**Hand-over after the visit to the toy maker**

They want a programmable tracked humanoid robot, sold as a kit, for children of eight and over. The child builds it with a screwdriver; pressing, soldering and gluing can be done before packing. Volume is 100,000 a year. It is a mid-priced toy, so cost counts on every part, but it must not feel flimsy.

What it must do:
- Drive on hard floors and short carpet at 0.15 m/s or more, turn on the spot, and clear things 10 mm high between its tracks.
- Pick up an object of 50 g, 20 to 70 mm wide, from the floor it stands on, lift it 60 mm and not tip over.
- Speak, show simple faces, and take programs from keys on the robot or from a phone over Bluetooth.

Limits:
- At most 340 mm high, 240 mm wide and 370 mm long in any pose, for the shelf at home.
- At most 1.25 kg with cells.
- 6 V from AA alkaline cells (up to 14.5 mm across and 50.5 mm long), which the family changes.
- Children will pick it up by whatever sticks out. Allow 12 N at the knuckles of one hand, inward, outward or upward, and 25 N upward at the head.
- If a finger or a chair leg blocks it, neither child nor robot may come to harm.
- Dry indoor use. Toy standards EN 71-1 and IEC 62115 apply.

The maker has its own tool room, moulding halls, presses and assembly lines. Its regular suppliers cover die casting, turned and headed parts, springs, wire, rubber, sheet metal, extrusions, wood, textiles, printing, small motors and circuit boards. It will pay for tooling at this volume, but it wants few kinds of part and little hand work.

The designer's answer:

## What the floor and the child ask for

The hands must reach the floor ahead of the tracks, close from over 70 mm to under 20 mm, and rise 60 mm. The robot must stay on its belts with its chest forward and 50 g at the fingertips. The rough loads come from the child: 12 N at a hand, which is about the robot's weight, and 25 N at the head. Nothing measures position, so every move must be able to run into a stop harmlessly.

## Reaching the floor: bow the chest, keep the arms simple

| Choice | Taken | Alternative | Why it loses |
|---|---|---|---|
| Lifting | Chest bows at the waist | Driven shoulders | From 165 mm up, an arm needs about 179 mm to reach the floor 70 mm ahead of its hinge. Held level, it takes 365 of the 370 mm allowed, and the closing drive must cross a moving joint. |
| Closing | One motor, two opposed racks | A motor for each arm | A fifth motor, and nothing to keep the two hands in step |
| Blocked moves | Slip clutch | Current limit alone | A stalled motor puts 0.42 × 3 × 0.9 / 0.006 = 190 N on the racks; the clutch slips at 30 N. A current limit also can't yield when a child pushes. |
| Track grip | Toothed belt | Smooth belt | It needs standing tension to carry the 10 N pull at stall, and that loads the plastic hubs all the time. |

The waist hinge lies 101 mm up and 7 mm ahead of the front axle. At 30° forward the lowest fingertips stop 2 to 3 mm above the floor with the hands open, and about 6 mm above it when they close on a 20 mm object. The forearms' undersides rise toward the elbow, so the arms then clear the belts by about 13 mm, and by at least 12.5 mm when open. Level undersides would leave about 5 mm, which traps a finger. A deeper bow would take the room that a 12 mm finger needs, so 30° is the end. A lug on the waist post meets a fence in the chassis there, and at 5° back.

## One gearbox, four times

All four drives use a 130-size motor and the same gearbox: 36/8 × (36/10)² × 38/10 = 222:1. The output turns at 12,500/222 = 56 rpm. Each turn moves 18 belt teeth of 13.95 mm, so the robot runs at 0.24 m/s unloaded. At rated torque about a quarter of that is lost, which leaves 0.18 m/s.

The output gear takes a 4 mm hexagon shaft from either side, so one gearbox suits left, right, waist and clamp. Waist and clamp add a 12:36 pair and a clutch.

| Axis | Needed | Available | Teeth that carry it |
|---|---|---|---|
| Track, each | 0.074 N·m to pivot | 0.10 rated, 0.42 at stall | Output gear: 37 N on 7 mm, about 25 MPa |
| Waist | 0.29 N·m at full bow | 0.78 rated, 0.97 at slip | ABS sector: 30 N on 6 mm, about 13 MPa |
| Clamp, both arms | 0.23 N·m | 0.56 rated, 0.70 at slip | Acetal racks: 30 N shared |

- Pivot: friction 0.8 × 10.8 N × 124 mm / 4 = 0.27 N·m. Over belts 147 mm apart that is 1.8 N each, at 40.5 mm radius.
- Waist: about 0.45 kg at 52 mm, plus 0.05 kg at 126 mm.
- Clamp: 0.49 N held by two faces at friction 0.3 needs 0.8 N a hand, 142 mm from the hinge. Rated torque gives 2 N.

## A clutch that slips without letting go

Two turns of 1.4 mm spring wire press outward in a 28 mm drum. They are wound up by 64° to go in, which preloads them with 0.26 N·m. A lug pulls the leading tang, so the coil eases instead of locking. With grease (friction 0.1) it slips at 0.26 × (1 − e^(−0.1 × 4π)) = 0.19 N·m; we rate it at 0.18. Dry, it slips at about 0.25. The hands therefore keep their grip while it slips, and a finger trapped between the robot's fingertips feels 2.5 to 3.5 N.

Each pinion shaft also runs in a bore of the shell beyond its pinion. Its gearbox hangs on two slender pillars, and this second bearing holds the mesh.

## Belts, wheels and arms

The wheels are 104 mm in front and 79 mm behind, each of two dishes pegged back to back. The belt's 28 mm teeth run between flanges 29.6 mm apart, which keeps it on the wheels. A brace ties the outer ends of the axles.

Each arm turns on an upright 3 mm pin beside the torso. A push rod 26 mm behind the pin swings it from 8° open to 15° closed. The thumbs stand 77 mm apart when open, and the hands close to about 14 mm.

## Materials and how they are made

| Pieces | Material | Process | What it asks of the shape |
|---|---|---|---|
| Shells, gearbox cases, arms, hands, wheels, braces | ABS | Injection moulding | Halves open toward their joint; walls mostly 1.5 to 2.3 mm; 1° draft, 0.6° on ribs |
| Gears, clutch wheels and hubs, push rods, bushes, retainers | Acetal | Injection moulding | Thin webs, cored rods |
| Belts, hand facings | TPE | Injection moulding | Belt parted at its middle plane |
| Keypad | Silicone | Rubber moulding | One mat with nine keys |
| Visor | Tinted PC | Injection moulding | Even 1.5 mm wall |
| Axles, pinion shafts | Cold-heading steel C10C, zinc plated | Cold heading | Collars and shoulders upset or extruded |
| Clutch springs | Spring steel | Coiling | Both tangs bent inward |
| Cell contacts | Stainless 301 | Stamping | 0.25 mm strip |
| Boards | FR4 | Etching, reflow | Flat |

At 100,000 a year moulds pay for themselves, and moulded detail costs no extra operation. Motors, speaker, pins, screws, inserts and fuses are bought.

## Cells, boards and wires across a moving waist

Four AA cells lie low between the tracks, centred 66.5 mm behind the front axle, where they hold the tail down. The door's two screws are captive. The main board sits in the backpack behind nine keys, with the radio, the sound and the motor bridges. Eighteen LEDs shine through a black mask behind the visor.

The battery pair and three motor pairs rise through a 6 × 3.8 mm slot in the deck, with slack for the bow. A tie below is 7.2 mm across and can't pass, so a pull stops there. Each motor has its own resettable fuse, which holds 0.3 A and trips at 0.6 A, under the 0.8 A stall.

## Building and opening it

Gearboxes, shafts, clutches, contacts and speaker come ready from the factory, which also presses the clutch pins into their shells. Then:
1. Fit gearboxes, waist post, clutch and battery box in the chassis halves and close them.
2. Add the front axle, wheels, belts, braces and retainers.
3. Fit the clamp drive and rods in the chest, set it on the post, hook in the closed head and screw on the back.
4. Add board, keypad and backpack, plug in the leads, then add the arms.
5. Load the cells.

All shell screws are 2.6 mm, in two lengths. Backpack and battery door open on their own.

## Check against the brief

| Target | Verdict |
|---|---|
| 340 × 240 × 370 mm | Met: 305 high in mid-bow, about 210 wide with arms open, 330 long |
| 1.25 kg | Estimated 1.1 kg, possibly 1.2; to be weighed |
| 0.15 m/s, turning | Met by calculation on hard floor with fresh cells: 0.18 m/s at rated torque. How far the cells may run down before it drops below 0.15 has to be measured; carpet to be tested |
| 10 mm clearance | Met: 11.5 mm under the door's screw heads |
| 20 to 70 mm objects | Met: 14 to 77 mm |
| Pick up 50 g, lift 60 mm | Met by calculation on hard floor: fingertips rise 69 to 73 mm to upright. Narrow objects under about 6 mm high are missed. Question to the buyer: may these be left out? A deeper bow would drive the open fingertips into the floor. On carpet the bow must stop short, so its time can be set from the phone; how well that holds as the cells run down is to be tested. |
| No tipping | To be tested. Estimate about the front contact: 0.65 kg × 62 mm = 40 against 33 kg·mm |
| 12 N at a hand | To be tested once the arms' prongs are thicker; see below |
| 25 N at the head | To be tested; the neck's hooks bend at about 3 MPa |
| Blocked moves | Arms and waist slip, and a 12 mm finger fits between arms and belts at full bow. Missed for thicker fingers: under the elbow they can still be caught, 22 mm of lever from the waist hinge, and feel 0.97 / 0.022 = 44 N, or about 61 N if the clutch runs dry. Caught earlier in the bow they feel more, as the lever is shorter there. A softer clutch or a higher elbow has to be worked out; the model has neither. The tracks have no clutch and rely on teeth and fuses; to be tested. |
| Speech, faces, keys, phone | Hardware provided; the software for robot and phone isn't in the model, and must be ready before this can be tested |
| 6 V, AA cells | Met: 4 × 1.5 V. Cells of 14.5 mm lie at 15.2 mm pitch, and the guards leave 49.8 mm for a body of 50.5 less its 1 mm pip |
| Built by a child | To be tested: retainers, arm pins, wheel halves and hand facings are press fits; if a child can't push them in, the factory must also build what they hold together |
| EN 71-1, IEC 62115 | To be tested |
| Cost, few kinds of part, little hand work | Not costed: 48 kinds of part are made, and their price and the assembly time have to be worked out before release |

The weakest spot calculated so far is the arm's prong beside the push rod. With 12 N inward at the knuckles and the hands closed, it bends at about 31 MPa before any notch effect, and ABS yields near 40. The same push at the fingertips would use that up. A notch factor of only 1.2 makes it 37 MPa at the knuckles, so the prongs, now 3.5 mm thick, must be thickened before release. At the knuckles the push bends the forearm, 22 mm deep near the elbow, at about 3 MPa, and the forearm's tongue at 12 × 85 × 6 / (22 × 4.2²) = 16 MPa. Outward and upward pushes are still to be calculated, above all at the shoulder's bracket and lugs. Moves are timed, so positions drift until a stop resets them.

design.py (build123d, millimetres) builds the pieces and their assembly, and ends with product, the parts list, where each made piece names the folder of its shop programs. Its other words: bodies: what moves as one, the first standing still; joins: how the copies of a body hold; joints: a tree, each at 0 in the pose drawn; stops: copies that meet at the end of a range; loops: pins that close a linkage; couples: gears, screws, belts and cables; rolls: how it runs on the floor; cables: drawn only; order: each copy with the way it comes from, and how far; show: about six seconds of the product at work; along: threaded on before the wire is fixed; yearly: how many are made in a year; spec: the ratings, loads, sizes and flows of such a product; drives: what moves each axis; tools: tool points with their payload. Part 1 of 3:

FILE: design.py
"""Tracked humanoid robot kit: two belts, a bowing chest and two clamping arms, on four like gearboxes."""

import functools
from math import acos, asin, atan2, cos, degrees, pi, radians, sin, sqrt, tan

from build123d import *


# Mouldings and screws
WALL = 1.8
THIN = 1.5
DRAFT = 1
RIB_DRAFT = 0.6
PLAY = 0.2
PRESS, PIN_PRESS = 0.08, 0.05
SLIP = 0.05  # round a pin that lies shut in between two shells
LEAD_IN = 0.4
SCREW_D, PILOT_D, CLEAR_D = 2.6, 2.1, 2.9  # thread-forming screws
SCREW_L, LONG_SCREW_L = 8, 10
SEAT = 2  # plastic under a screw's head
BOSS_D, PILLAR_D, WELL_D, PILOT_DEPTH = 5.2, 6, 5.6, 7.5
SPIGOT, LAP, LIP = 2, 1.2, 0.9  # a screw's well reaches over its boss, and a shell's tongue behind its mate's lip
PIN_D = 3  # hinge and clutch pins
HEX, HEX_POINT, HEX_PLAY = 4, 3.4, 0.15  # driven shafts: across flats, across their ends, and the play of what slides on

# Motor: 130 frame
MOTOR_D, MOTOR_FLATS, MOTOR_L, MOTOR_CAP = 20.1, 15.1, 25, 5
MOTOR_BOSS_D, MOTOR_BOSS_H, MOTOR_SHAFT_D, MOTOR_SHAFT_L = 6.1, 1.6, 2, 9
CAP_BOSS_D, CAP_BOSS_H = 10, 2
MOTOR_TABS, MOTOR_TAB_Y = 3, 6.6
MOTOR_RPM, MOTOR_RATED, MOTOR_STALL = 12500, 0.0007, 0.0036
STALL_SHARE = 0.8  # what cells and bridge leave of it

# Gearbox, about its output shaft, with the motor toward -x
PRESSURE_ANGLE = 20
BACKLASH = 0.06  # off each tooth
FINE, OUT_MODULE, COARSE = 0.5, 0.6, 1
MOTOR_TEETH, PINION_TEETH, WHEEL_TEETH, OUT_TEETH = 8, 10, 36, 38
MOTOR_SHIFT, FINE_SHIFT, COARSE_SHIFT = 0.5, 0.4, 0.3
STAGE_EFFICIENCY = 0.9
BOX_H = 26.4
BOX_SPLIT = BOX_H / 2
GEAR_PIN_D, GEAR_PIN_L = 2, 24
PIN_A = (-OUT_MODULE * ((PINION_TEETH + OUT_TEETH) / 2 + FINE_SHIFT), 0)  # the output wheel has no shift, and so keeps its full root
PIN_B_ANGLE, PIN_SPAN = 70, FINE * (PINION_TEETH + WHEEL_TEETH) / 2
PIN_B = (PIN_A[0] + PIN_SPAN * cos(radians(PIN_B_ANGLE)), PIN_SPAN * sin(radians(PIN_B_ANGLE)))
MOTOR_X, MOTOR_Z = PIN_A[0] - 15, 9.1
MOTOR_PINION_L = 5
CROWN_RING, CROWN_TIP, CROWN_ROOT = (8.8, 10.1), 1.75, 2.8  # tip and root below the motor's axis
CROWN_SEAT, END_FLOAT = 4.1, 0.1  # the tooth force presses the crown's hub on this seat, which sets the depth of the mesh
CROWN_LEVELS = (5.1, MOTOR_Z - CROWN_ROOT, 11.9)  # underside, top of the wheel, top of the pinion
SECOND_LEVELS = (7.8, 10.8, 16)
THIRD_LEVELS = (CROWN_LEVELS[2] + END_FLOAT, 15.8, 23.2)
OUT_LEVELS, OUT_WEB = (16.2, 23.2), 2
JOURNAL_D, OUT_HUB_D = 6.6, 8
BOX_END = -61.5
BOX_OUTLINE = [(14.5, -14.5, 14), (14.5, 11, 12), (-1, 23, 9), (-21, 23, 8), (-29, 12.4, 2), (BOX_END, 12.4, 3), (BOX_END, -12.4, 3), (-24, -12.4, 9), (-14, -14.5, 9)]
BOX_LUGS = [((11.5, -15.5), (5.5, -16.5)), ((-42, 17.8), (-36, 15))]  # screw, peg
PEG_D, LID_PEG_D = 2.4, 3.2

# Slip clutch of tilt and clamp
DRIVE_TEETH, CLUTCH_TEETH, SECTOR_TEETH = 12, 36, 72
CLUTCH_SPAN = COARSE * (DRIVE_TEETH + CLUTCH_TEETH) / 2
CLUTCH_PINION_W, CLUTCH_NEAR, CLUTCH_FAR, CLUTCH_END = 8, 9, 16, 17  # the wheel's faces and its hub's end, from the pinion's middle
DRUM_D, DRUM_COVER = 28, (8.7, 9.9)
COIL_WIRE, COIL_TURNS, COIL_PITCH, COIL_Z, TANG_R, TANG_L = 1.4, 2, 1.45, 10.7, 2.8, 3
COIL_R = (DRUM_D - COIL_WIRE) / 2 + 0.1
COIL_PRELOAD = 64  # degrees that it is wound up to enter the drum: 0.26 N m, 970 MPa
CLUTCH_SLIP = 0.18  # N m either way, greased; 0.25 dry. It slips steadily, so the grip stays
CLUTCH_PIN_L = 32
DRIVE_LEVELS = (CLUTCH_NEAR - 0.5, CLUTCH_FAR + 0.5)
SHAFT_BODY_D, SHAFT_PLUG = 5.6, 18  # a pinion shaft's shoulders, and its length in the output gear
TIP_D, TIP_L, TIP_CHAMFER, TIP_BORE_D = HEX_POINT, 5.5, 0.3, 3.5  # its round tip runs in the shell, and keeps the pinion in mesh

# Tracks
FRONT_R, REAR_R, AXLE_SPAN = 52, 39.5, 124.5
BELT_W, BELT_T, BELT_X, BELT_BOW_R = 37, 2, 73.5, 700
TREAD_H, TREAD_W = 0.5, 1.2
BELT_TEETH, SPROCKET_TEETH, TOOTH_H, TOOTH_T, TOOTH_L = 39, 18, 5, 2.4, 28
TOOTH_LEAD = 0.7  # the belt's pitch is under the sprocket's, so a tooth enters ahead of its slot's middle
FRONT_AXLE = (0, FRONT_R + BELT_T + TREAD_H)
REAR_AXLE = (sqrt(AXLE_SPAN**2 - (FRONT_R - REAR_R) ** 2), REAR_R + BELT_T + TREAD_H)
WHEEL_W, FLANGE_T, RIM_W, DISH_SLOPE, WHEEL_HUB_L = 36.6, 3.5, 9, 9, 8
WHEEL_PEG_D, WHEEL_PEG_R = 3, 14
AXLE_D, AXLE_END, AXLE_CHAMFER, REAR_AXLE_L, KNURL_L = 4, 90, 0.5, 68, 8
COLLAR_D, COLLAR_AT = 7.6, (26.5, 27.7)  # from the rear axle's inner end
BUSH_D, BUSH_L, HUB_X = 7, 6, BELT_X - WHEEL_HUB_L - 0.3
BRACE_H, BRACE_IN, BRACE_OUT, BRACE_T, BRACE_CRANK = 21, 82, 98, 4.4, (11, 24)
RETAINER_D, RETAINER_SHANK = 9, 6.8

# Chassis, as (y, z, radius) seen from its left
CHASSIS_X, CHASSIS_CHEEK_X, DECK_X, TOWER_X, FLOOR_Z = 51, 36, 34, 27, 13
CHASSIS = [(-8, 95, 4), (-24, 90, 7), (-38, 74, 9), (-46, 52, 12), (-43, 30, 12), (-30, FLOOR_Z, 9),
           (136, FLOOR_Z, 10), (151, 30, 10), (151, 62, 10), (137, 79, 10), (66, 80, 4), (54, 68, 4), (24, 68, 4)]
CHASSIS_CHEEKS = [2.5, 5.5, 6, 5.5, 3.5] + [0.3] * 8
APRON = [(-36, 71), (-42, 68.5), (-48.5, 52, 12), (-45.5, 29, 12), (-35, 17), (-25, 30)]
BUMPER = [(-41, 23), (-37.5, 15), (-22, 13.6), (-22, 30), (-36, 30)]
TOWER = [(-12.5, 90), (-5, 108.7), (58, 111.5), (60, 103), (104, 99.5, 4), (118, 88, 4), (123, 60), (-12.5, 60)]
FIRST_BAY = [(-10, 84), (-10, 50), (20, 50), (20, 107.6), (-3.5, 106.6)]
BAYS = [(21.6, 33.4, 107.9), (35, 47, 108.5), (48.6, 55.5, 109)]  # from y, to y, up to z
BARREL_R, BARREL_X = 7, 12.5
CHASSIS_SCREWS = [(-20, 40), (14, 24), (116, 22.5), (41, 103)]
HARNESS_Y, HARNESS_SLOT, BUNDLE_D, TIE_Z = 81, (1.9, 3), 5.2, 96.8  # a tie on the leads can't pass the deck's slot
TRACK_BOX_X, TRACK_BOX_RISE = 35.1, 15

# Battery: four AA cells (IEC LR6)
CELL_D, CELL_L, CELL_SHOULDER, CELL_PITCH, CELLS = 14.3, 50.3, 49.1, 15.2, 4
BATTERY_Y, BATTERY_Z, BATTERY_DEPTH = 66.5, 15.7, 15.2
BATTERY_IN_X, BATTERY_FLANGE, FORK_Y, FORK_T = 31.1, (35.3, 44), 17, 1.6
DOOR, DOOR_SCREW_Y = (27, 41.5), 37.5
DOOR_SCREW_D, DOOR_SCREW_L, WAIST_D, WAIST_L = 3, 10, 2.2, 6  # captive, as IEC 62115 asks of a toy
KEEPER_D, KEEPER_T, INSERT_D, INSERT_L, INSERT_TOP = 6, 0.5, 4, 4, 8.5
CELL_Y = [CELL_PITCH * (k - (CELLS - 1) / 2) for k in range(CELLS)]
CONTACT_X, CONTACT_T, CONTACT_BEND_R = 29.8, 0.25, 1
CONTACT_FOLD, CONTACT_PRELOAD = 159, 5  # free, the fingers stand so much more open and their tips 48 apart; each gives 3.3 N and 480 MPa a mm
CONTACT_W, CONTACT_H, CONTACT_NECK, FINGER_W, FINGER_L, TAG_W, TAG_L = 13, 13.4, 1, 5, 7.8, 3, 6
RELIEF, LEG_L, LEG_SPLAY = 1, 8, 6  # the outer legs are bent back as barbs
GUARD_Y, CATCH_Y, CATCH_X = (3, 4.6), (4.9, 6.75), CONTACT_X + 0.15  # y from a cell's axis
PLUS_GUARD, MINUS_GUARD = 23.6, 26.2  # only a plus pole's pip reaches its finger; a minus finger is stopped after 2.2
FUSE_L, FUSE_W, FUSE_TAB = 22, 5, (4.8, 3.9, 0.15)  # strap PTC, as sold

# Waist
TILT_AXIS, TILT_RANGE = (-7, 101), (-5, 30)
SECTOR_SPAN = COARSE * (SECTOR_TEETH + DRIVE_TEETH) / 2
TILT_CLUTCH_ANGLE, TILT_DRIVE_ANGLE, TILT_BOX_X = -35, -10, 7.3
POST_X, POST_FRONT_X, POST_FRONT_Y, POST_ARC_R = 8, 10.5, (0, 9), 42
POST_NOSE, POST_TAIL, POST_SOLE = (-17, 143), (21, 135.6), 133  # y and top of the ends that the torso's pockets close on
WING_X, WING_Z = 28, (134.5, 142.4)  # the torso's lower screws clamp a wing each
POST_SCREWS = [(19, 121), (7, 80)]
STOP_R, STOP_ANGLES, STOP_X = (25, 32), (-35, -28), 13  # the lug that ends the tilt
KNUCKLE_D, KNUCKLE_X, TILT_PIN_L, SECTOR_X = 8, POST_X, 22, 3

# Torso: its side view as (y, z, radius), its front view as (x, z)
SEAM_Y, BACK_Y, TORSO_FLOOR, TORSO_TOP, SHOULDER_X, ARMPIT_Z = 6, 37, 131, 227.3, 56, 178.5
TORSO = [(-18, 129), (-30, 141), (-33.5, 149), (-43, 177), (-48, 196.5), (-33, 213.5, 25), (-14, 225, 25), (SEAM_Y, TORSO_TOP),
         (BACK_Y, 226, 14), (BACK_Y, 141), (28, 129)]
BELLY = [(42, TORSO_FLOOR), (45, 147), (47.8, 185)]
LEDGE_X, LEDGE_Z, LEDGE_FRONT = 49, (146, 151.5), -36.5
TORSO_SCREWS = [(x * side, z) for x, z in ((23, 209.1), (24, 139)) for side in (1, -1)]
TORSO_JOIN_Y, WING_SCREWS = 2, TORSO_SCREWS[2:]
NECK_X, NECK_Y = 11, (-1, 19)
PLATE_T = 2
PLATE = [(17, 130.5), (24, 130.5), (24.5, 132), (37, 132), (35.5, 146), (35.8, 169), (48.8, 175.5), (48.8, 178), (46.5, 180.5), (47.3, 190),
         (50.3, 192.5), (50.5, 213), (48.5, 213), (47.5, 210.5), (39, 210.5), (38, 214), (31, 214), (30.5, 216.5), (21, 216.5), (17, 214.5)]
KEEL = [(130, 11, -27, 17), (145, 7.7, -46.7, 19), (163, 10.2, -54, 22), (204.6, 15, -64, 28), (216, 16.4, -53.5, 24)]  # z, half width, y, half width of the foot
PLATE_SCREWS = [((0, 184), -43), ((0, 156), -34.4)]

# Loudspeaker, as sold
SPEAKER_D = 28  # outside diameter
SPEAKER_H = 5  # depth over all
SPEAKER_RIM = 2  # width of the gasket on the rim
SPEAKER_RIM_H = 0.6  # gasket thickness
SPEAKER_TRAY = 2.6  # basket depth, rim to floor
SPEAKER_FLOOR = 22  # diameter of the basket's floor
SPEAKER_CUP = 13.5  # magnet cup diameter
SPEAKER_VENT = 2.2  # vents in the floor
SPEAKER_AT = (0, 152.5)

# Clamp
ARM_AXIS, CLAMP_RANGE = (62, -20), (-8, 15)
BRACKET_Z, LUG_T, ARM_PIN_L, ARM_PIN_HOLE = (161.3, 169.3), 2.2, 14, 3.2
ROD_Z, ROD_D, ROD_X, TRUNNION_X, TRUNNION_D = 194, 13, (29, 62.5), 70, 3.6
PRONG_X, PRONG_Y, PRONG_ROOT_Y = 64.5, -3, 2.8  # the rod opens the arm by the prongs beside its trunnion's slots
RACK_W, RACK_BACK, RACK_TAIL, RACK_HEAD, GUIDE_X = 6, 10.6, -37.1, 33.5, 41
GUIDE_T, GUIDE_WEBS_Z = 1.3, (179, 202.4)  # the racks stop against the rods' guides, which two webs tie to the side wall
CLAMP_DRIVE_ANGLE, CLAMP_BOX_DROP, CLAMP_BOX_Y = 35, 20, -1.5

# Backpack and main board
PACK_X, PACK_Z, PACK_BACK = 42, (168, 220), 55
BOARD_W, BOARD_H, BOARD_T, BOARD_Y = 76, 44, 1.6, 45
BOARD_Z = sum(PACK_Z) / 2
BOARD_HOLES = [(x, z) for x in (-33, 33) for z in (-17, 17)]
KEY_PITCH, KEY_D, KEY_SWITCH_H, MAT_W = 12, 8.4, 5.1, 40
KEYS = [(KEY_PITCH * i, KEY_PITCH * j) for j in (1, 0, -1) for i in (-1, 0, 1)]
SWITCH_AT = (-28, 0)
SOCKET_PITCH, PLUG_PITCH, SUPPLY_PITCH, PLUG_H = 9.5, 2, 2.5, 2.8  # JST PH, and XH for the battery
SOCKET_X = {name: SOCKET_PITCH * (k - 2.5) for k, name in enumerate(("battery", "clamp", "left track", "tilt", "right track", "speaker"))}
FACE_SOCKET_X, LED_SOCKET_AT = -15, (0, 4)
LEAD_D, SUPPLY_LEAD_D, WIRE_SLOTS = 1, 1.4, (22.5, 160.5)

# Arms, as (y, z, radius) seen from the left
PAD = [(3, 227.5), (-12, 218.5), (-25, 195), (-24, 183), (15, 180), (22, 199), (15, 216)]
PAD_X, PAD_BOSS_X = (72.8, 85.5), 93
PAD_BOSS = [(-2, 217), (-10, 211), (-11, 193), (-4, 182), (11, 182.5), (14, 198), (7, 214)]
PAD_TAB = [(-13, 205), (-17, 182), (-13, 166), (-5, 165), (-1, 180), (-1, 205)]
BAND = [(-20, 189), (-44.5, 158, 9), (-42, 147), (-33, 136), (-13, 135, 4), (12, 158, 4), (8, 189)]
BAND_X, BAND_CHAMFERS = (76.5, 86.2), [0, 0, 0, 1, 8, 8, 0]
BAND_BOSS, BAND_BOSS_D, BAND_BOSS_X = (-22, 162), 23, 90
ELBOW = [(-41, 151), (-56, 141), (-47, 125, 4), (-23, 123.5, 12), (-20, 150, 6)]
ELBOW_X, ELBOW_DISC, ELBOW_DISC_D = 89, (-35, 136.5), 22
ARM_WALL, ARM_RIB, BULKHEAD_T = 2.3, 1.5, 4
ARM_RIBS = [((-53, 134), (-45, 138)), ((-45, 138), (-33, 133)), ((-33, 133), (-21, 130)), ((-45, 138), (-22, 160)), ((-33, 133), (-3, 160)), ((-44, 152), (-14, 136))]
FOREARM_RIBS = [((-54, 136), (-76, 107.5)), ((-76, 107.5), (-86, 127))]
ELBOW_SCREW, ELBOW_PEG, ELBOW_PEG_D, TONGUE_X = (-45, 138), (-33, 133), 4, 72.3
FOREARM = [(-57.4, 142.9), (-84, 129.8), (-99.5, 118), (-96, 102.5), (-82, 102.5), (-62, 116), (-46.6, 123.7)]  # at full bow a 12 mm finger fits between its underside and the belt
FOREARM_X, WRIST_X = (74.7, 92.5), 57
WRIST, HAND_PITCH = (-102, 100), 6

# Hand, as (x, y), x from the robot's middle and y from the wrist
FINGER_H, FINGER_PITCH, PALM_Y = 8, 14.2, (-6.5, -28)
HAND_BACK = [(59.8, -6.5), (66.5, -27.5), (64.5, -40), (50.8, -59.4)]
HAND_RIM = [(47.6, -59.6), (48.8, -52), (55.5, -31), (50.5, -6.7)]
FACING = [(43.6, -60.8, 2), (43.2, -56, 8), (44.4, -50, 10), (50.6, -35, 4), (49, -30, 5), (50, -24, 6), (46, -6.5)]
THUMB_X = 31
WRIST_SCREW, WRIST_PEG = (-1.5, 10), (-1.5, -10)
STUDS, STUD_D, STUD_MOUTH = [(-40, FINGER_PITCH * k) for k in (-1, 0, 1)] + [(-14, 8), (-14, -8)], 3, 50
STUD_SQUEEZE = 0.3  # more than a hard peg's

# Head, as (y, z, radius) seen from the left
HEAD = [(-64, 268), (-30, 282.8, 60), (0, 291.5, 20), (24, 292, 5), (30, 268, 4), (-4, 240, 8), (-30, 226.5, 6), (-51, 226)]
HEAD_X = 38.5
HEAD_CHAMFERS = [11, 10, 8, 3, 5, 5, 2, 1]
CROWN = [(-59, 262), (-62.3, 272.8), (-30, 285.2, 60), (0, 292.2), (0, 278), (-45, 260)]
CREST = [(2, 286), (12, 293.4), (24, 294.5), (28, 297.8), (38, 299.3), (46, 293), (50.5, 280), (47.5, 276), (32, 267), (8, 262)]
CREST_X = 28.5
COWL = [(-15, 272), (-13, 288.6), (-3, 291.2), (-3, 272)]
BROW = [(-65.4, 264.8), (-66.4, 269.6), (-61.5, 273.6), (-58, 272), (-59.5, 264.8)]
BROW_WEDGE = [(12, [(-64.6, 267), (-64.6, 269.4), (-61.5, 272), (-59, 267)]), (27, [(-61.4, 267.6), (-61.4, 268.4), (-60.5, 269), (-59, 267.6)])]
CHEEK_RIVETS = [(-27, 244.6), (-22, 241.6), (-17.6, 242.2)]
JAW = [(0, [(-50, 230), (-53.5, 217.5), (-44, 217.5), (-27, 226.5), (-27, 234)]),
       (21.5, [(-48.8, 230), (-52, 217.8), (-44, 217.8), (-27.3, 226.8), (-27.3, 233.7)]),
       (34, [(-46.5, 230), (-46.8, 227.2), (-42, 227), (-30, 228), (-30, 233.4)])]
FACE_AT, FACE_LEAN, FACE_R = (-56.2, 248), 17, 220
WINDOW = [(-1, -19.3), (22, -18.8), (29.6, -17), (31, -1.3), (33.3, 0), (33.8, 11), (31, 13), (30.6, 16.8), (29, 18.1), (-1, 18.5)]  # x, and up the face
VISOR = [(31, -20.3), (34.4, -1), (34.7, 11.5), (29.8, 19.2)]
VISOR_BACK = WALL + 0.1 + THIN
MASK_X, MASK_V, MASK_DEPTHS, FACE_PEGS = 30, (-20.3, 16), (-5.6, -6.8), [(-24, -14), (24, -14)]
LED_WINDOW = (2.8, 4.2)  # flared, so that an LED is seen to 70 degrees off its axis
EYE, EYE_SPREAD = (18.4, 1.5), (6.2, 5.4)
EYE_LEDS = [(EYE[0] + i * EYE_SPREAD[0], EYE[1] + j * EYE_SPREAD[1]) for i, j in ((0, 0), (1, 0), (-1, 0), (0, 1), (0, -1))]
LEDS = [(side * x, v) for side in (-1, 1) for x, v in EYE_LEDS + [(9.8, -11.5), (3.3, -15.5), (3.3, -10), (9.8, -16.5)]]
EAR_AT, EAR_D, EAR_X, EAR_LEAN, FIN_L = (-17, 261.5), 31, (40.5, 47), 12, 28.5
FIN = [(9, -7.5), (19, -4.2), (FIN_L, -3.2, 1.5), (FIN_L, 3.2, 1.5), (19, 4.2), (9, 7.5)]
EAR_PEG_R, EAR_PEG_D = 8.5, 6.8
HOOK_R, HOOK_W, HOOK_T, BARB = 9.7, 4, 1.5, 0.5
NECK_AT, NECK_D, NECK_TOP = (0, 4), (52, 32), 250


# Features that the mouldings share. An outline is a list of corners (u, v) or (u, v, radius) seen along
# an axis: (y, z) along "x", (x, z) along "y", (x, y) along "z".
def spot(axis, u, v, level):
    return Vector(*{"x": (level, u, v), "y": (u, level, v), "z": (u, v, level)}[axis])


def polar(centre, radius, angle):
    return centre[0] + radius * cos(radians(angle)), centre[1] + radius * sin(radians(angle))


def slope(length, angle=DRAFT):
    return abs(length) * tan(radians(angle))


def rect(u0, u1, v0, v1, radius=0):
    return [(u0, v0, radius), (u1, v0, radius), (u1, v1, radius), (u0, v1, radius)]


def strip(start, end, width, radius=0):
    angle = degrees(atan2(end[1] - start[1], end[0] - start[0]))
    return [(*polar(point, width / 2, angle + side), radius) for point, side in ((start, -90), (end, -90), (end, 90), (start, 90))]


def flipped(corners):
    return [(-u, *rest) for u, *rest in corners]


def both_sides(half):
    return half + flipped(half)[::-1]


def hexagon(across):
    return [polar((0, 0), across / sqrt(3), 60 * k) for k in range(6)]


def outline(axis, corners, level, inset=0):
    """The closed wire, with its sides moved in by inset: one number, or one for each side."""
    count = len(corners)
    points = [Vector(*corner[:2]) for corner in corners]
    insets = inset if isinstance(inset, (list, tuple)) else [inset] * count
    ways = [(points[(k + 1) % count] - points[k]).normalized() for k in range(count)]
    hand = 1 if sum(points[k - 1].cross(points[k]).Z for k in range(count)) > 0 else -1
    at = lambda point: spot(axis, point.X, point.Y, level)
    turns = []
    for k, corner in enumerate(corners):
        before, after = ways[k - 1], ways[k]
        bend = before.cross(after).Z * hand
        straight = Vector(-after.Y, after.X) * hand * insets[k]
        point = points[k] + ((after * insets[k - 1] - before * insets[k]) / bend if abs(bend) > 1e-6 else straight)
        if len(corner) < 3 or not corner[2]:
            turns.append([at(point)])
            continue
        radius = max(corner[2] - min(insets[k - 1], insets[k]) * (1 if bend > 0 else -1), 0.3)
        half = radians(before.get_angle(after)) / 2
        crown = point + (after - before).normalized() * radius * (1 / cos(half) - 1)
        turns.append([at(point - before * radius * tan(half)), at(crown), at(point + after * radius * tan(half))])
    edges = []
    for turn, following in zip(turns, turns[1:] + turns[:1]):
        edges += [Edge.make_three_point_arc(*turn)] if len(turn) == 3 else []
        edges.append(Edge.make_line(turn[-1], following[0]))
    return Wire(edges)


def stepped(axis, corners, *levels):
    """A ruled loft of one outline through levels (place on the axis, inset)."""
    return Solid.make_loft([outline(axis, corners, level, inset) for level, inset in levels], ruled=True)


def pad(axis, corners, start, end, draft=DRAFT, inset=0, edge=0):
    """An extrusion that narrows by its draft from start to end, where its edge may be broken."""
    taper = inset + slope(end - start, draft)
    if not draft and not edge:
        return Solid.extrude(Face(outline(axis, corners, start, inset)), spot(axis, 0, 0, end - start))
    if not edge:
        return stepped(axis, corners, (start, inset), (end, taper))
    return stepped(axis, corners, (start, inset), (end - edge * (1 if end > start else -1), taper), (end, taper + edge))


def turned(axis, at, *steps):
    """A revolved form through steps (place on the axis, diameter)."""
    u, v = at
    points = [spot(axis, u, v, steps[0][0]), *(spot(axis, u + d / 2, v, level) for level, d in steps), spot(axis, u, v, steps[-1][0])]
    return Solid.revolve(Face(Wire.make_polygon(points)), 360, Axis(spot(axis, u, v, 0), spot(axis, 0, 0, 1)))


def peg(axis, at, d, root, tip, draft=DRAFT, edge=0):
    """A round boss, or the core pin of a hole: d at its tip, wider at its root."""
    way = 1 if tip > root else -1
    end = [(tip - way * edge, d), (tip, d - 2 * edge)] if edge else [(tip, d)]
    return turned(axis, at, (root, d + 2 * slope(tip - root, draft)), *end)


def bore(axis, at, d, mouth, floor, lead=LEAD_IN, draft=0):
    """A hole with a lead-in at its mouth."""
    way = 1 if floor > mouth else -1
    return turned(axis, at, (mouth, d + 2 * lead), (mouth + way * lead, d), (floor, d - 2 * slope(floor - mouth, draft)))


def socket(axis, at, d, mouth, floor):
    return bore(axis, at, d, mouth, floor, draft=RIB_DRAFT)


def stud(axis, at, d, root, mouth, tip):
    """A peg that is pressed into a socket of that diameter and taper."""
    return peg(axis, at, d + PRESS - 2 * slope(tip - mouth, RIB_DRAFT), root, tip, RIB_DRAFT, LEAD_IN)


def pillar(axis, at, outside, tip, d=PILOT_D, depth=PILOT_DEPTH):
    """A tall boss from a shell's outside to its tip, and its cuts: the hole in the tip and the core from outside."""
    way = 1 if tip > outside else -1
    post = peg(axis, at, max(d + 3.4, PILLAR_D), outside, tip, RIB_DRAFT)
    return post, [bore(axis, at, d, tip, tip - way * depth), peg(axis, at, 3.2, outside - way, tip - way * (depth + THIN), RIB_DRAFT)]


def well(axis, at, outside, tip, over=0):
    """A sunk screw seat from a shell's outside to its tip, and its cuts; over: the boss that a collar on the tip locates."""
    way = 1 if tip > outside else -1
    end = tip + way * SPIGOT * bool(over)
    collar = [socket(axis, at, over + PLAY, end, tip)] if over else []
    post = peg(axis, at, WELL_D + 2.8, outside, end, RIB_DRAFT)
    return post, [peg(axis, at, WELL_D, outside - way, tip - way * SEAT, RIB_DRAFT), peg(axis, at, CLEAR_D, tip - way * SEAT, tip, 0), *collar]


def boss(axis, at, root, tip, sunk=1):
    """A short screw boss on a wall's inner face, and its pilot hole, which is cored down to that wall."""
    way = 1 if tip > root else -1
    return peg(axis, at, BOSS_D, root - way * sunk, tip, RIB_DRAFT), [socket(axis, at, PILOT_D, tip, root)]


def screw_head(axis, at, d, root, tip):
    """A moulded imitation, with its cross recess."""
    (u, v), floor = at, tip - 0.3 * (1 if tip > root else -1)
    cross = [pad(axis, rect(u - a, u + a, v - b, v + b), floor, tip, 0) for a, b in ((0.3 * d, 0.08 * d), (0.08 * d, 0.3 * d))]
    return peg(axis, at, d, root, tip, edge=0.08 * d).cut(*cross)


def fit(features, within=None):
    """Adds bosses, trimmed to a skin if one is given, and then makes their cuts."""
    add([post & within if within else post for post, _ in features])
    add([cut for _, cuts in features for cut in cuts], mode=CUT)


def drawn_out(solid, seam, length):
    """The faces that a solid has in a seam's plane, extruded across it."""
    faces = [face for face in solid.faces().filter_by(seam) if abs(seam.to_local_coords(face.center()).Z) < 0.01]
    return [Solid.extrude(face, seam.z_dir * length) for face in faces]


def frame(origin, x_dir, z_dir):
    return Plane(origin=origin, x_dir=x_dir, z_dir=z_dir).location


def beside(x, at):
    """Coordinates whose x, y and z lie along the robot's y, z and x."""
    return frame((x, *at), (0, 1, 0), (1, 0, 0))


def involute(angle):
    return tan(angle) - angle


def half_tooth(module, count, shift, radius):
    """Half the angle of a tooth at that radius, in degrees."""
    alpha = radians(PRESSURE_ANGLE)
    base = module * count / 2 * cos(alpha)
    thickness = module * (pi / 2 + 2 * shift * tan(alpha)) - BACKLASH * sqrt(2 * module)
    return degrees(thickness / (module * count) + involute(alpha) - involute(acos(min(base / radius, 1))))


def teeth(module, count, shift, start, end, addendum=0.9, only=None):
    """Involute teeth with round roots, along z, with one tooth on +x; only: the numbers of the teeth of a sector."""
    pitch, step = module * count / 2, 360 / count
    root, form, tip = (pitch + module * (shift + height) for height in (-1.25, -0.9, addendum))
    foot = max(form, pitch * cos(radians(PRESSURE_ANGLE)))
    at = lambda radius, angle: Vector(*polar((0, 0), radius, angle), start)
    low = lambda k, side: at(form, step * k + side * half_tooth(module, count, shift, foot))
    edges = []
    for k in only or range(count):
        flanks = {side: [at(r, step * k + side * half_tooth(module, count, shift, r)) for r in (foot, (2 * foot + tip) / 3, tip)] for side in (-1, 1)}
        for side, flank in flanks.items():
            edges += [Edge.make_three_point_arc(*flank)] + ([Edge.make_line(low(k, side), flank[0])] if foot > form else [])
        edges += [Edge.make_line(flanks[-1][-1], flanks[1][-1]), Edge.make_three_point_arc(low(k, 1), at(root, step * (k + 0.5)), low(k + 1, -1))]
    if only:
        edges[-1:] = [Edge.make_line(low(only[0], -1), at(0, 0)), Edge.make_line(low(only[-1], 1), at(0, 0))]
    return Solid.extrude(Face(Wire.combine(edges)[0]), (0, 0, end - start))


def meshed(direction, turn, count, mate_count):
    """The turn of a mate that lies in that direction from a gear, so that their teeth engage."""
    return direction + 180 + (180 + (direction - turn) * count) / mate_count


CUT = Mode.SUBTRACT
KEEP = Mode.INTERSECT
CENTRE = (0, 0)


# Where the units stand
TILT_CLUTCH = polar(TILT_AXIS, SECTOR_SPAN, TILT_CLUTCH_ANGLE)
TILT_DRIVE = polar(TILT_CLUTCH, CLUTCH_SPAN, TILT_DRIVE_ANGLE)
CLAMP_CLUTCH = (0, ROD_Z)
CLAMP_DRIVE = polar(CLAMP_CLUTCH, CLUTCH_SPAN, 180 + CLAMP_DRIVE_ANGLE)
LEFT_BOX, RIGHT_BOX = (beside(side * TRACK_BOX_X - BOX_SPLIT, REAR_AXLE) * Rot(0, 0, -TRACK_BOX_RISE) for side in (1, -1))
TILT_BOX = frame((TILT_BOX_X, *TILT_DRIVE), (0, -1, 0), (-1, 0, 0))
CLAMP_BOX = frame(spot("y", *CLAMP_DRIVE, CLAMP_BOX_Y), (-1, 0, 0), (0, -1, 0)) * Rot(0, 0, -CLAMP_BOX_DROP)
SHAFT_BODIES = (DRIVE_LEVELS[0] - TILT_BOX_X, DRIVE_LEVELS[0] + SEAM_Y - CLAMP_BOX_Y)
BATTERY = Pos(0, BATTERY_Y, BATTERY_Z)
HAND = Pos(0, *WRIST) * Rot(HAND_PITCH, 0, 0)
FACE = Pos(0, *FACE_AT) * Rot(90 + FACE_LEAN, 0, 0)
SPEAKER = frame(spot("y", *SPEAKER_AT, BACK_Y - WALL - 1), (1, 0, 0), (0, 1, 0))
BOARD = frame((0, BOARD_Y, BOARD_Z), (-1, 0, 0), (0, 1, 0))


def point(place, *local):
    return (place * Pos(*local)).position


def lugs(box):
    return [point(box, *at, BOX_SPLIT) for at, _ in BOX_LUGS]


# Gearbox
def gearbox_half(floor):
    """The shell from its outer face to the split, with the lugs that carry it."""
    way = 1 if floor < BOX_SPLIT else -1
    with BuildPart() as half:
        add(pad("z", BOX_OUTLINE, BOX_SPLIT, floor, edge=0.5))
        for screw_at, peg_at in BOX_LUGS:
            inner = (screw_at[0] - 2, screw_at[1] * 0.6)
            add([peg("z", screw_at, 7, BOX_SPLIT, BOX_SPLIT - way * SEAT, 0), peg("z", peg_at, 6.4, BOX_SPLIT, BOX_SPLIT - way * SEAT, 0)])
            add(pad("z", [screw_at, peg_at, (peg_at[0] - 2, inner[1]), inner], BOX_SPLIT, BOX_SPLIT - way * SEAT, 0))
            add(peg("z", screw_at, CLEAR_D, 0, BOX_H, 0), mode=CUT)
        add(pad("z", BOX_OUTLINE, BOX_SPLIT, floor + way * THIN, inset=THIN), mode=CUT)
        add(peg("z", CENTRE, JOURNAL_D + 3, floor + way, floor + way * 2.2, 0))
        add(bore("z", CENTRE, JOURNAL_D + PLAY, floor + way * 2.2, floor), mode=CUT)
    return half.part


def make_gearbox_case():
    back = MOTOR_X - MOTOR_L
    pin_foot = (BOX_H - GEAR_PIN_L) / 2
    with BuildPart() as case:
        add(gearbox_half(0))
        add(pad("z", rect(MOTOR_X + 0.1, MOTOR_X + 1.5, -11.5, 11.5), 1, BOX_SPLIT - 1, RIB_DRAFT))  # bulkheads before and behind the motor
        add(pad("x", [(-3.3, BOX_SPLIT), (-3.1, MOTOR_Z - 3.1, 3), (3.1, MOTOR_Z - 3.1, 3), (3.3, BOX_SPLIT)], MOTOR_X - 1, MOTOR_X + 2, 0), mode=CUT)
        add(pad("z", rect(back - 1.5, back - 0.1, -11.5, 11.5), 1, MOTOR_Z - 1.6, RIB_DRAFT))
        add(peg("x", (0, MOTOR_Z), CAP_BOSS_D + 0.1, back - 2, back, 0), mode=CUT)
        add([pad("z", rect(x, x + 1.3, side * 10.1, side * 11.6), 1, BOX_SPLIT - 1, RIB_DRAFT) for x in (MOTOR_X - 6, MOTOR_X - 17) for side in (1, -1)])
        add([peg("z", PIN_A, 5.2, 1, CROWN_SEAT), peg("z", PIN_B, 4.6, 1, CROWN_LEVELS[0] - 0.4)])
        add(pad("z", strip(polar(PIN_B, 1.3, PIN_B_ANGLE), polar(PIN_B, 3.1, PIN_B_ANGLE), 2.2), 1, SECOND_LEVELS[0] - END_FLOAT))  # carries the second gear, clear of the crown
        add([bore("z", at, GEAR_PIN_D, top, pin_foot, 0.25) for at, top in ((PIN_A, CROWN_SEAT), (PIN_B, CROWN_LEVELS[0] - 0.4))], mode=CUT)
        add([bore("z", at, LID_PEG_D, BOX_SPLIT, BOX_SPLIT - SEAT, 0.3) for _, at in BOX_LUGS], mode=CUT)
        add([pad("z", rect(BOX_END - 1, back - 3, y - 0.9, y + 0.9), BOX_SPLIT, MOTOR_Z - 0.9) for y in (-MOTOR_TAB_Y, MOTOR_TAB_Y)], mode=CUT)  # the leads leave here
    return case.part


def make_gearbox_lid():
    pin_head = (BOX_H + GEAR_PIN_L) / 2 + 0.1
    with BuildPart() as lid:
        add(gearbox_half(BOX_H))
        add([pad("z", rect(x, x + 1.3, -5, 5), BOX_H - 1, MOTOR_Z + MOTOR_FLATS / 2, RIB_DRAFT) for x in (MOTOR_X - 6, MOTOR_X - 17)])  # hold the motor down
        for at, top in ((PIN_A, THIRD_LEVELS[2] + END_FLOAT), (PIN_B, SECOND_LEVELS[2] + END_FLOAT)):
            add(peg("z", at, 4.4, BOX_H - 1, top))
            add(bore("z", at, GEAR_PIN_D + SLIP, top, pin_head, 0.3), mode=CUT)
        add([peg("z", at, LID_PEG_D + PRESS, BOX_SPLIT + 1, BOX_SPLIT - SEAT, 0, 0.3) for _, at in BOX_LUGS])
    return lid.part


def make_motor_pinion():
    with BuildPart() as pinion:
        add(teeth(FINE, MOTOR_TEETH, MOTOR_SHIFT, MOTOR_SHAFT_L - MOTOR_PINION_L, MOTOR_SHAFT_L, 0.75))
        add(bore("z", CENTRE, MOTOR_SHAFT_D - PIN_PRESS, MOTOR_SHAFT_L - MOTOR_PINION_L, MOTOR_SHAFT_L, 0.15), mode=CUT)
    return pinion.part


def crown_tooth():
    """One face tooth on +x; its flanks lie flatter toward the rim, where the pinion rolls on a larger circle."""
    sections = []
    for radius in (CROWN_RING[0], sum(CROWN_RING) / 2, CROWN_RING[1]):
        rolling = radius * MOTOR_TEETH / WHEEL_TEETH
        alpha = acos(FINE * MOTOR_TEETH / 2 * cos(radians(PRESSURE_ANGLE)) / rolling)
        half = pi * radius / WHEEL_TEETH - rolling * radians(half_tooth(FINE, MOTOR_TEETH, MOTOR_SHIFT, rolling)) - BACKLASH / 2
        tip, root = (half + (height - rolling) * tan(alpha) for height in (CROWN_TIP, CROWN_ROOT))
        corners = [(-tip, CROWN_TIP), (tip, CROWN_TIP), (root, CROWN_ROOT), (-root, CROWN_ROOT)]
        sections.append(outline("x", [(y, MOTOR_Z - z) for y, z in corners], radius))
    return Solid.make_loft(sections, ruled=True)


def gear_bore(low, high, play=0.1):
    return bore("z", CENTRE, GEAR_PIN_D + play, low, high, 0.2)


def make_crown_gear():
    """It lies under the motor's pinion, with its back to the case."""
    under, face, top = CROWN_LEVELS
    with BuildPart() as gear:
        add([peg("z", CENTRE, 2 * CROWN_RING[1] + 0.3, under, face, 0), peg("z", CENTRE, 5, CROWN_SEAT, under, 0)])
        with PolarLocations(0, WHEEL_TEETH):
            add(crown_tooth())
        add(teeth(FINE, PINION_TEETH, FINE_SHIFT, face, top))
        add(gear_bore(CROWN_SEAT, top, SLIP), mode=CUT)
    return gear.part


def make_second_gear():
    under, face, top = SECOND_LEVELS
    with BuildPart() as gear:
        add(teeth(FINE, WHEEL_TEETH, -FINE_SHIFT, under, face))
        add(teeth(FINE, PINION_TEETH, FINE_SHIFT, face, top))
        add(gear_bore(under, top), mode=CUT)
    return gear.part


def make_third_gear():
    under, face, top = THIRD_LEVELS
    with BuildPart() as gear:
        add(teeth(FINE, WHEEL_TEETH, -FINE_SHIFT, under, face))
        add(peg("z", CENTRE, 13.5, face, under + 2), mode=CUT)
        add(teeth(OUT_MODULE, PINION_TEETH, FINE_SHIFT, face, top))
        add(peg("z", CENTRE, 7.7, under, face))
        add(gear_bore(under, top), mode=CUT)
    return gear.part


def make_output_gear():
    """Its teeth bear 25 MPa with the motor stalled."""
    under, face = OUT_LEVELS
    recess, shoulder = (face - under - OUT_WEB) / 2, 2.4
    with BuildPart() as gear:
        add(teeth(OUT_MODULE, OUT_TEETH, 0, under, face))
        add([peg("z", CENTRE, 17.6, level, level + recess, 0) for level in (under, face - recess)], mode=CUT)
        add(turned("z", CENTRE, (0, JOURNAL_D - 0.6), (0.3, JOURNAL_D), (shoulder, JOURNAL_D), (shoulder, OUT_HUB_D - 0.4), (under + recess, OUT_HUB_D),
                   (BOX_H - shoulder, OUT_HUB_D), (BOX_H - shoulder, JOURNAL_D), (BOX_H - 0.3, JOURNAL_D), (BOX_H, JOURNAL_D - 0.6)))
        add(stepped("z", hexagon(HEX - PRESS), (0, -0.2), (BOX_SPLIT - 3.5, 0), (BOX_SPLIT + 3.5, 0), (BOX_H, -0.2)), mode=CUT)
    return gear.part


def hexagon_bore(low, high, play=HEX_PLAY, lead=LEAD_IN):
    """For a hexagon shaft that may enter from either end."""
    return stepped("z", hexagon(HEX + play), (low, -lead), (low + lead, 0), (high - lead, 0), (high, -lead))


def make_motor():
    with BuildPart() as motor:
        for less, top, length in ((0, 0, MOTOR_L - MOTOR_CAP), (1, MOTOR_CAP - MOTOR_L, MOTOR_CAP)):
            with BuildSketch(Plane.XY.offset(top)):
                Circle((MOTOR_D - less) / 2)
                Rectangle(MOTOR_D + 1, MOTOR_FLATS - less, mode=KEEP)
            extrude(amount=-length)
        fillet(motor.faces().sort_by(Axis.Z)[-1].edges(), 0.9)
        add([peg("z", CENTRE, MOTOR_BOSS_D, 0, MOTOR_BOSS_H, 0), peg("z", CENTRE, CAP_BOSS_D, -MOTOR_L, -MOTOR_L - CAP_BOSS_H, 0)])
        add([pad("z", rect(x - 0.2, x + 0.2, -1, 1), -MOTOR_L, -MOTOR_L - MOTOR_TABS, 0) for x in (-MOTOR_TAB_Y, MOTOR_TAB_Y)])
        add(peg("z", CENTRE, MOTOR_SHAFT_D + 0.04, -2.6, MOTOR_BOSS_H, 0), mode=CUT)
    return motor.part


def make_motor_shaft():
    return peg("z", CENTRE, MOTOR_SHAFT_D, -2.5, MOTOR_SHAFT_L, 0, 0.2)


def make_motor_capacitor():
    """Across the ends of the motor's tabs."""
    at, reach = (0, -0.25 - MOTOR_L - MOTOR_TABS), MOTOR_TAB_Y + 0.2
    return turned("x", at, (-reach, 0.5), (-2, 0.5), (-1.4, 2.3), (1.4, 2.3), (2, 0.5), (reach, 0.5))


def make_pin(d, length):
    return turned("z", CENTRE, (0, 0.8 * d), (0.1 * d, d), (length - 0.1 * d, d), (length, 0.8 * d))


def make_arm_pin():
    """ISO 8742: three grooves raise ridges on its middle third."""
    with BuildPart() as pin:
        add(make_pin(PIN_D, ARM_PIN_L))
        with PolarLocations(0, 3):
            add([peg("z", polar(CENTRE, PIN_D / 2 - 0.15, side * 15), 0.4, ARM_PIN_L / 3, 2 * ARM_PIN_L / 3, 0) for side in (1, -1)])
            add(pad("z", [(PIN_D / 2 - 0.4, 0), (PIN_D, 0.7), (PIN_D, -0.7)], ARM_PIN_L / 3, 2 * ARM_PIN_L / 3, 0), mode=CUT)
    return pin.part


def make_screw(length):
    with BuildPart() as screw:
        add(turned("z", CENTRE, (-length, 0.5), (2.1 - length, SCREW_D), (0, SCREW_D), (0, 4.9), (1.2, 4.9), (2.1, 3.3)))
        with Locations((0, 0, 2.1)):
            Box(2.8, 0.6, 2.4, mode=CUT)
            Box(0.6, 2.8, 2.4, mode=CUT)
    return screw.part


# Slip clutch
def make_drive_pinion():
    with BuildPart() as pinion:
        add(teeth(COARSE, DRIVE_TEETH, COARSE_SHIFT, *DRIVE_LEVELS))
        add(hexagon_bore(*DRIVE_LEVELS, -PRESS, 0.25), mode=CUT)
    return pinion.part


def make_clutch_wheel():
    web, nose = CLUTCH_FAR - THIN, DRUM_COVER[1] + END_FLOAT
    with BuildPart() as wheel:
        add(teeth(COARSE, CLUTCH_TEETH, -COARSE_SHIFT, CLUTCH_NEAR, CLUTCH_FAR))
        add(bore("z", CENTRE, DRUM_D, CLUTCH_NEAR, web), mode=CUT)
        add([peg("z", CENTRE, 6.2, web, nose), peg("z", CENTRE, 6.2, web, CLUTCH_END, 0)])
        add(bore("z", CENTRE, PIN_D + 0.1, nose, CLUTCH_END, 0.3), mode=CUT)
    return wheel.part


def make_clutch_spring():
    """It presses outward on the wheel's drum. Either way round, the hub's lug draws it by the leading tang, so that it eases instead of locking."""
    knee, top = COIL_R - TANG_R, COIL_Z + COIL_TURNS * COIL_PITCH
    with BuildPart() as spring:
        with BuildLine() as wire:
            first = Line((knee - TANG_L, -TANG_R, COIL_Z), (knee, -TANG_R, COIL_Z))
            TangentArc(first @ 1, (COIL_R, 0, COIL_Z), tangent=(1, 0, 0))
            for angle in range(0, 360 * COIL_TURNS, 90):
                ThreePointArc(*((*polar(CENTRE, COIL_R, a), COIL_Z + COIL_PITCH * a / 360) for a in (angle, angle + 45, angle + 90)))
            TangentArc((COIL_R, 0, top), (knee, TANG_R, top), tangent=(0, 1, 0))
            Line((knee, TANG_R, top), (knee - TANG_L, TANG_R, top))
        with BuildSketch(Plane(first @ 0, z_dir=(1, 0, 0))):
            Circle(COIL_WIRE / 2)
        sweep(path=wire.line)
    return spring.part


def make_clutch_hub():
    (low, high), half = DRUM_COVER, CLUTCH_PINION_W / 2
    top, lug = CLUTCH_FAR - THIN - PLAY, TANG_R - COIL_WIRE / 2 - 0.05
    with BuildPart() as hub:
        add(teeth(COARSE, DRIVE_TEETH, COARSE_SHIFT, -half, half))
        add([peg("z", CENTRE, 14.5, low, half), peg("z", CENTRE, DRUM_D - 0.3, low, high, 0), peg("z", CENTRE, 13.6, high, top)])
        add(pad("z", rect(6, COIL_R - TANG_R, -lug, lug), high, top, RIB_DRAFT, edge=0.3))  # the lug between the spring's tangs
        add(pad("z", rect(7, COIL_R - TANG_R - 1.4, -0.6, 0.6), top, high, RIB_DRAFT), mode=CUT)
        add(peg("z", CENTRE, 10.6, top, half + 1.6), mode=CUT)
        add(peg("z", CENTRE, 6, half, high))
        add(turned("z", CENTRE, (-half, PIN_D + 0.7), (0.3 - half, PIN_D + 0.1), (high - 0.3, PIN_D + 0.1), (high, PIN_D + 0.7)), mode=CUT)
    return hub.part


# Tracks
def wheel_half(radius):
    """One of a wheel's two dishes, from its middle plane outward."""
    face, drum, mouth = WHEEL_W / 2, radius - TOOTH_H - PLAY, radius - RIM_W - 0.5
    floor = mouth - DISH_SLOPE
    with BuildPart() as half:
        with BuildSketch(Plane.XZ) as section:
            Polygon((0, 0), (floor + 1, 0), (mouth + 1, face - 2), (drum - 1.6, face - 2), (drum - 1.4, 0), (drum - 0.2, 0), (drum, face - FLANGE_T),
                    (radius, face - FLANGE_T), (radius, face - 0.6), (radius - 2.5, face - 0.6), (radius - 3, face), (mouth, face), (floor, 1.6),
                    (4.4, 1.6), (4.2, WHEEL_HUB_L), (0, WHEEL_HUB_L), align=None)
            fillet([v for v in section.vertices() if abs(v.X - mouth) < 0.01], 2)
        revolve(axis=Axis.Z)
        with PolarLocations(0, 6):
            add(pad("z", rect(floor - 11, floor - 1.5, -5.5, 5.5, 1), 1, 2.6))
        with PolarLocations(0, 6):
            add(pad("z", rect(floor - 6.5, floor - 3, -4, 4, 0.5), 0, 3, 0), mode=CUT)
        for angle in (30, 210):
            hole, pin = (polar(CENTRE, min(WHEEL_PEG_R, floor - 12), way * angle) for way in (-1, 1))
            add([peg("z", hole, WHEEL_PEG_D + 2.8, 1, 5), stud("z", pin, WHEEL_PEG_D, 1, 0, -4.5)])
            add(socket("z", hole, WHEEL_PEG_D, 0, 5), mode=CUT)
    return half.part


def make_front_wheel_half():
    face, mouth = WHEEL_W / 2, FRONT_R - RIM_W - 0.5
    with BuildPart() as half:
        add(wheel_half(FRONT_R))
        with PolarLocations(0, 4, 90):  # clip marks on the rim, and sunk panels between them
            add(pad("z", [(mouth + 2, -5), (mouth + 5, -3.5), (mouth + 5, 3.5), (mouth + 2, 5)], face - 0.4, face, 0), mode=CUT)
        with BuildSketch(Plane.XY.offset(face)):
            for k in range(4):
                SlotArc(Edge.make_circle(mouth + 3.2, start_angle=90 * k + 22, end_angle=90 * k + 68), 2.4)
        extrude(amount=-0.3, mode=CUT)
        with PolarLocations(mouth - DISH_SLOPE - 3.5, 6, 30):  # rivet heads in the dish
            add(peg("z", CENTRE, 2.2, 1, 2.5, 0, 0.4))
        add(bore("z", CENTRE, AXLE_D + PLAY, WHEEL_HUB_L, 0), mode=CUT)
    return half.part


def make_rear_wheel_half():
    drum = REAR_R - TOOTH_H - 1
    with BuildPart() as half:
        add(wheel_half(REAR_R))
        with PolarLocations(0, SPROCKET_TEETH):  # a belt tooth drops between each pair of ribs
            add([pad("z", rect(drum, REAR_R - 0.3, side * 2.2, side * 3.8), WHEEL_W / 2 - FLANGE_T + 0.5, 0, RIB_DRAFT) for side in (1, -1)])
        add(hexagon_bore(0, WHEEL_HUB_L), mode=CUT)
    return half.part


def belt_arcs():
    """Centre, radius, first and last angle of the belt's inner face round the sprocket, over the top and round the idler."""
    near, far = BELT_BOW_R - FRONT_R, BELT_BOW_R - REAR_R
    heading = degrees(atan2(REAR_AXLE[1] - FRONT_AXLE[1], REAR_AXLE[0]))
    bow = polar(FRONT_AXLE, near, heading - degrees(acos((near**2 + AXLE_SPAN**2 - far**2) / (2 * near * AXLE_SPAN))))
    first, last = (degrees(atan2(z - bow[1], y - bow[0])) for y, z in (REAR_AXLE, FRONT_AXLE))
    return [(REAR_AXLE, REAR_R, -90, first), (bow, BELT_BOW_R, first, last), (FRONT_AXLE, FRONT_R, last, 270)]


def belt_line(x, out):
    arcs = [[spot("x", *polar(centre, radius + out, angle), x) for angle in (a, (a + b) / 2, b)] for centre, radius, a, b in belt_arcs()]
    return Wire([*(Edge.make_three_point_arc(*arc) for arc in arcs), Edge.make_line(arcs[-1][-1], arcs[0][0])])


def belt_stations():
    """Place and outward angle of each tooth. They are evenly spaced along the middle of the band, which keeps its length as it bends."""
    lengths = [(radius + BELT_T / 2) * radians(b - a) for _, radius, a, b in belt_arcs()]
    for k in range(BELT_TEETH):
        run = TOOTH_LEAD + k * (sum(lengths) + REAR_AXLE[0]) / BELT_TEETH
        for (centre, radius, first, last), length in zip(belt_arcs(), lengths):
            if run < length:
                angle = first + (last - first) * run / length
                yield polar(centre, radius, angle), angle
                break
            run -= length
        else:
            yield (run, BELT_T + TREAD_H), 270

def make_belt():
    half, draft = BELT_W / 2, slope(BELT_W / 2, RIB_DRAFT)
    tooth = [(0.8, -TOOTH_T / 2), (0.8, TOOTH_T / 2), (-TOOTH_H, TOOTH_T / 2 - 0.3), (-TOOTH_H, 0.3 - TOOTH_T / 2)]
    tread = rect(1, BELT_T + TREAD_H, -TREAD_W / 2, TREAD_W / 2)
    with BuildPart() as belt:
        add(Solid.make_loft([belt_line(-half, BELT_T - draft), belt_line(0, BELT_T), belt_line(half, BELT_T - draft)], ruled=True))
        add(Solid.make_loft([belt_line(-half, 0.03), belt_line(0, 0.03 - draft), belt_line(half, 0.03)], ruled=True), mode=CUT)
        with Locations(*(beside(0, at) * Rot(0, 0, angle) for at, angle in belt_stations())):
            add([stepped("z", tooth, (-TOOTH_L / 2, draft), (0, 0), (TOOTH_L / 2, draft)), stepped("z", tread, (-half, draft), (0, 0), (half, draft))])
    return belt.part


def cranked(depth, behind=True):
    """All that lies behind, or before, a surface at that depth under the brace's face."""
    start, end = BRACE_CRANK
    low, top, shift = BRACE_IN + BRACE_T - depth, BRACE_OUT - depth, 0.55 * depth
    side = [(low, -40), (low, start + shift, 2 + depth), (top, end - 6 + shift, 7 - depth)]
    far = BRACE_IN - 30 if behind else BRACE_OUT + 30
    return pad("z", [(far, -40), *side, *((x, AXLE_SPAN - y, *r) for x, y, *r in side[::-1]), (far, AXLE_SPAN + 40)], -40, 40, 0)


def make_brace():
    start, end = BRACE_CRANK
    middle, high = AXLE_SPAN / 2, BRACE_H / 2
    shape = rect(-10, AXLE_SPAN + 10, -high - 0.3, high + 0.3, 8)
    lanes = [rect(y0, y1, z0, z1) for y0, y1 in ((start - 1, end + 2), (AXLE_SPAN - end - 2, AXLE_SPAN - start + 1)) for z0, z1 in ((-9, -4.6), (-3.2, 3.2), (4.6, 9))]
    ends = [rect(-8.3, start - 2.4, -9, 9, 4), rect(AXLE_SPAN - start + 2.4, AXLE_SPAN + 8.3, -9, 9, 4), rect(end + 3.4, AXLE_SPAN - end - 3.4, -9, 9)]
    bay = middle - end - 3.4
    with BuildPart() as brace:
        add(pad("x", shape, BRACE_IN, BRACE_OUT + 1) & cranked(0))
        add(cranked(BRACE_T), mode=CUT)
        add([pad("x", pocket, BRACE_OUT + 1, BRACE_IN) & cranked(BRACE_T - 1.6, False) for pocket in lanes + ends], mode=CUT)
        truss = [((middle + way * bay, side * 9.3), (middle, -side * 9.3)) for way in (1, -1) for side in (1, -1)]
        add([pad("x", strip(a, b, 1.3), BRACE_OUT - 3.2, BRACE_OUT - 0.3, 0) for a, b in truss])
        add(turned("x", (middle, 0), (BRACE_OUT - 3.2, 12), (BRACE_OUT - 1.6, 11), (BRACE_OUT - 1, 7)))
        for y, way, play in ((0, -1, -PRESS), (AXLE_SPAN, 1, PLAY)):  # the front eye's taper grips its retainer, the rear one lets it turn
            add(peg("x", (y, 0), RETAINER_SHANK + 4, BRACE_IN + 1, AXLE_END, 4))
            add(socket("x", (y, 0), RETAINER_SHANK + play, AXLE_END, BRACE_IN), mode=CUT)
            add(pad("x", rect(y, y + way * 7, -1.4, 1.4), AXLE_END, BRACE_IN + 3), mode=CUT)
            add([peg("x", polar((y, 0), 8, 45 + 90 * k), 1.6, AXLE_END, BRACE_IN - 1, 0) for k in range(4)], mode=CUT)
    return brace.part


def make_retainer():
    length = AXLE_END - BRACE_IN
    tip = RETAINER_SHANK - 2 * slope(length - LEAD_IN, RIB_DRAFT)
    with BuildPart() as retainer:
        add(turned("z", CENTRE, (0, tip - 0.5), (LEAD_IN, tip), (length + PLAY, RETAINER_SHANK), (length + PLAY, RETAINER_D),
                   (length + 1.6, RETAINER_D), (length + 2.5, RETAINER_D - 2), (length + 3, 3)))
        add(stepped("z", hexagon(HEX - PRESS), (0, -0.3), (LEAD_IN, 0), (length, 0)), mode=CUT)
    return retainer.part


def make_axle_bush():
    with BuildPart() as bush:
        add(turned("z", CENTRE, (0, BUSH_D - 2 * LEAD_IN), (LEAD_IN, BUSH_D), (BUSH_L, BUSH_D)))
        add(hexagon_bore(0, BUSH_L), mode=CUT)
    return bush.part


def make_front_axle():
    """Knurled at both ends for the retainers."""
    length, end = 2 * AXLE_END, AXLE_D - 2 * AXLE_CHAMFER
    return turned("z", CENTRE, (0, end), (AXLE_CHAMFER, AXLE_D), (length - AXLE_CHAMFER, AXLE_D), (length, end))


def hexagon_shaft(length):
    with BuildPart() as shaft:
        with BuildSketch():
            RegularPolygon(HEX / 2, 6, major_radius=False)
        extrude(amount=length)
        add(turned("z", CENTRE, (0, HEX_POINT), (1, HEX_POINT + 2), (length - 1, HEX_POINT + 2), (length, HEX_POINT)), mode=KEEP)
    return shaft.part


def make_rear_axle():
    """Its collar lies between gearbox and chassis; its round end is knurled for the retainer."""
    neck = REAR_AXLE_L - KNURL_L
    with BuildPart() as axle:
        add(hexagon_shaft(neck))
        add(turned("z", CENTRE, (neck - 1, AXLE_D - 0.02), (REAR_AXLE_L - AXLE_CHAMFER, AXLE_D - 0.02), (REAR_AXLE_L, AXLE_D - 2 * AXLE_CHAMFER)))
        add(peg("z", CENTRE, COLLAR_D, *COLLAR_AT, 0))
    return axle.part


def shouldered_shaft(body):
    """Output gear and drive pinion are pressed home against the two ends of its round body; its tip stands out beyond the pinion."""
    neck = SHAFT_PLUG + body + DRIVE_LEVELS[1] - DRIVE_LEVELS[0]
    with BuildPart() as shaft:
        add(hexagon_shaft(neck))
        add(peg("z", CENTRE, SHAFT_BODY_D, SHAFT_PLUG, SHAFT_PLUG + body, 0))
        add(peg("z", CENTRE, TIP_D, neck, neck + TIP_L, 0, TIP_CHAMFER))
    return shaft.part


def tip_bearing(axis, at, seam, wall):
    """The boss on a wall's inner face in which a pinion shaft's tip runs, and its bore, which is cored down to that wall."""
    mouth, end = seam + CLUTCH_END + PLAY, seam + DRIVE_LEVELS[1] + TIP_L + 0.5
    hole = turned(axis, at, (mouth, TIP_BORE_D + 2 * LEAD_IN), (mouth + LEAD_IN, TIP_BORE_D), (end, TIP_BORE_D), (wall, TIP_BORE_D - 2 * slope(wall - end)))
    return peg(axis, at, TIP_BORE_D + 2.8, wall + 1, mouth), [hole]


def make_pinion_shaft():
    return shouldered_shaft(SHAFT_BODIES[0])


def make_long_pinion_shaft():
    return shouldered_shaft(SHAFT_BODIES[1])
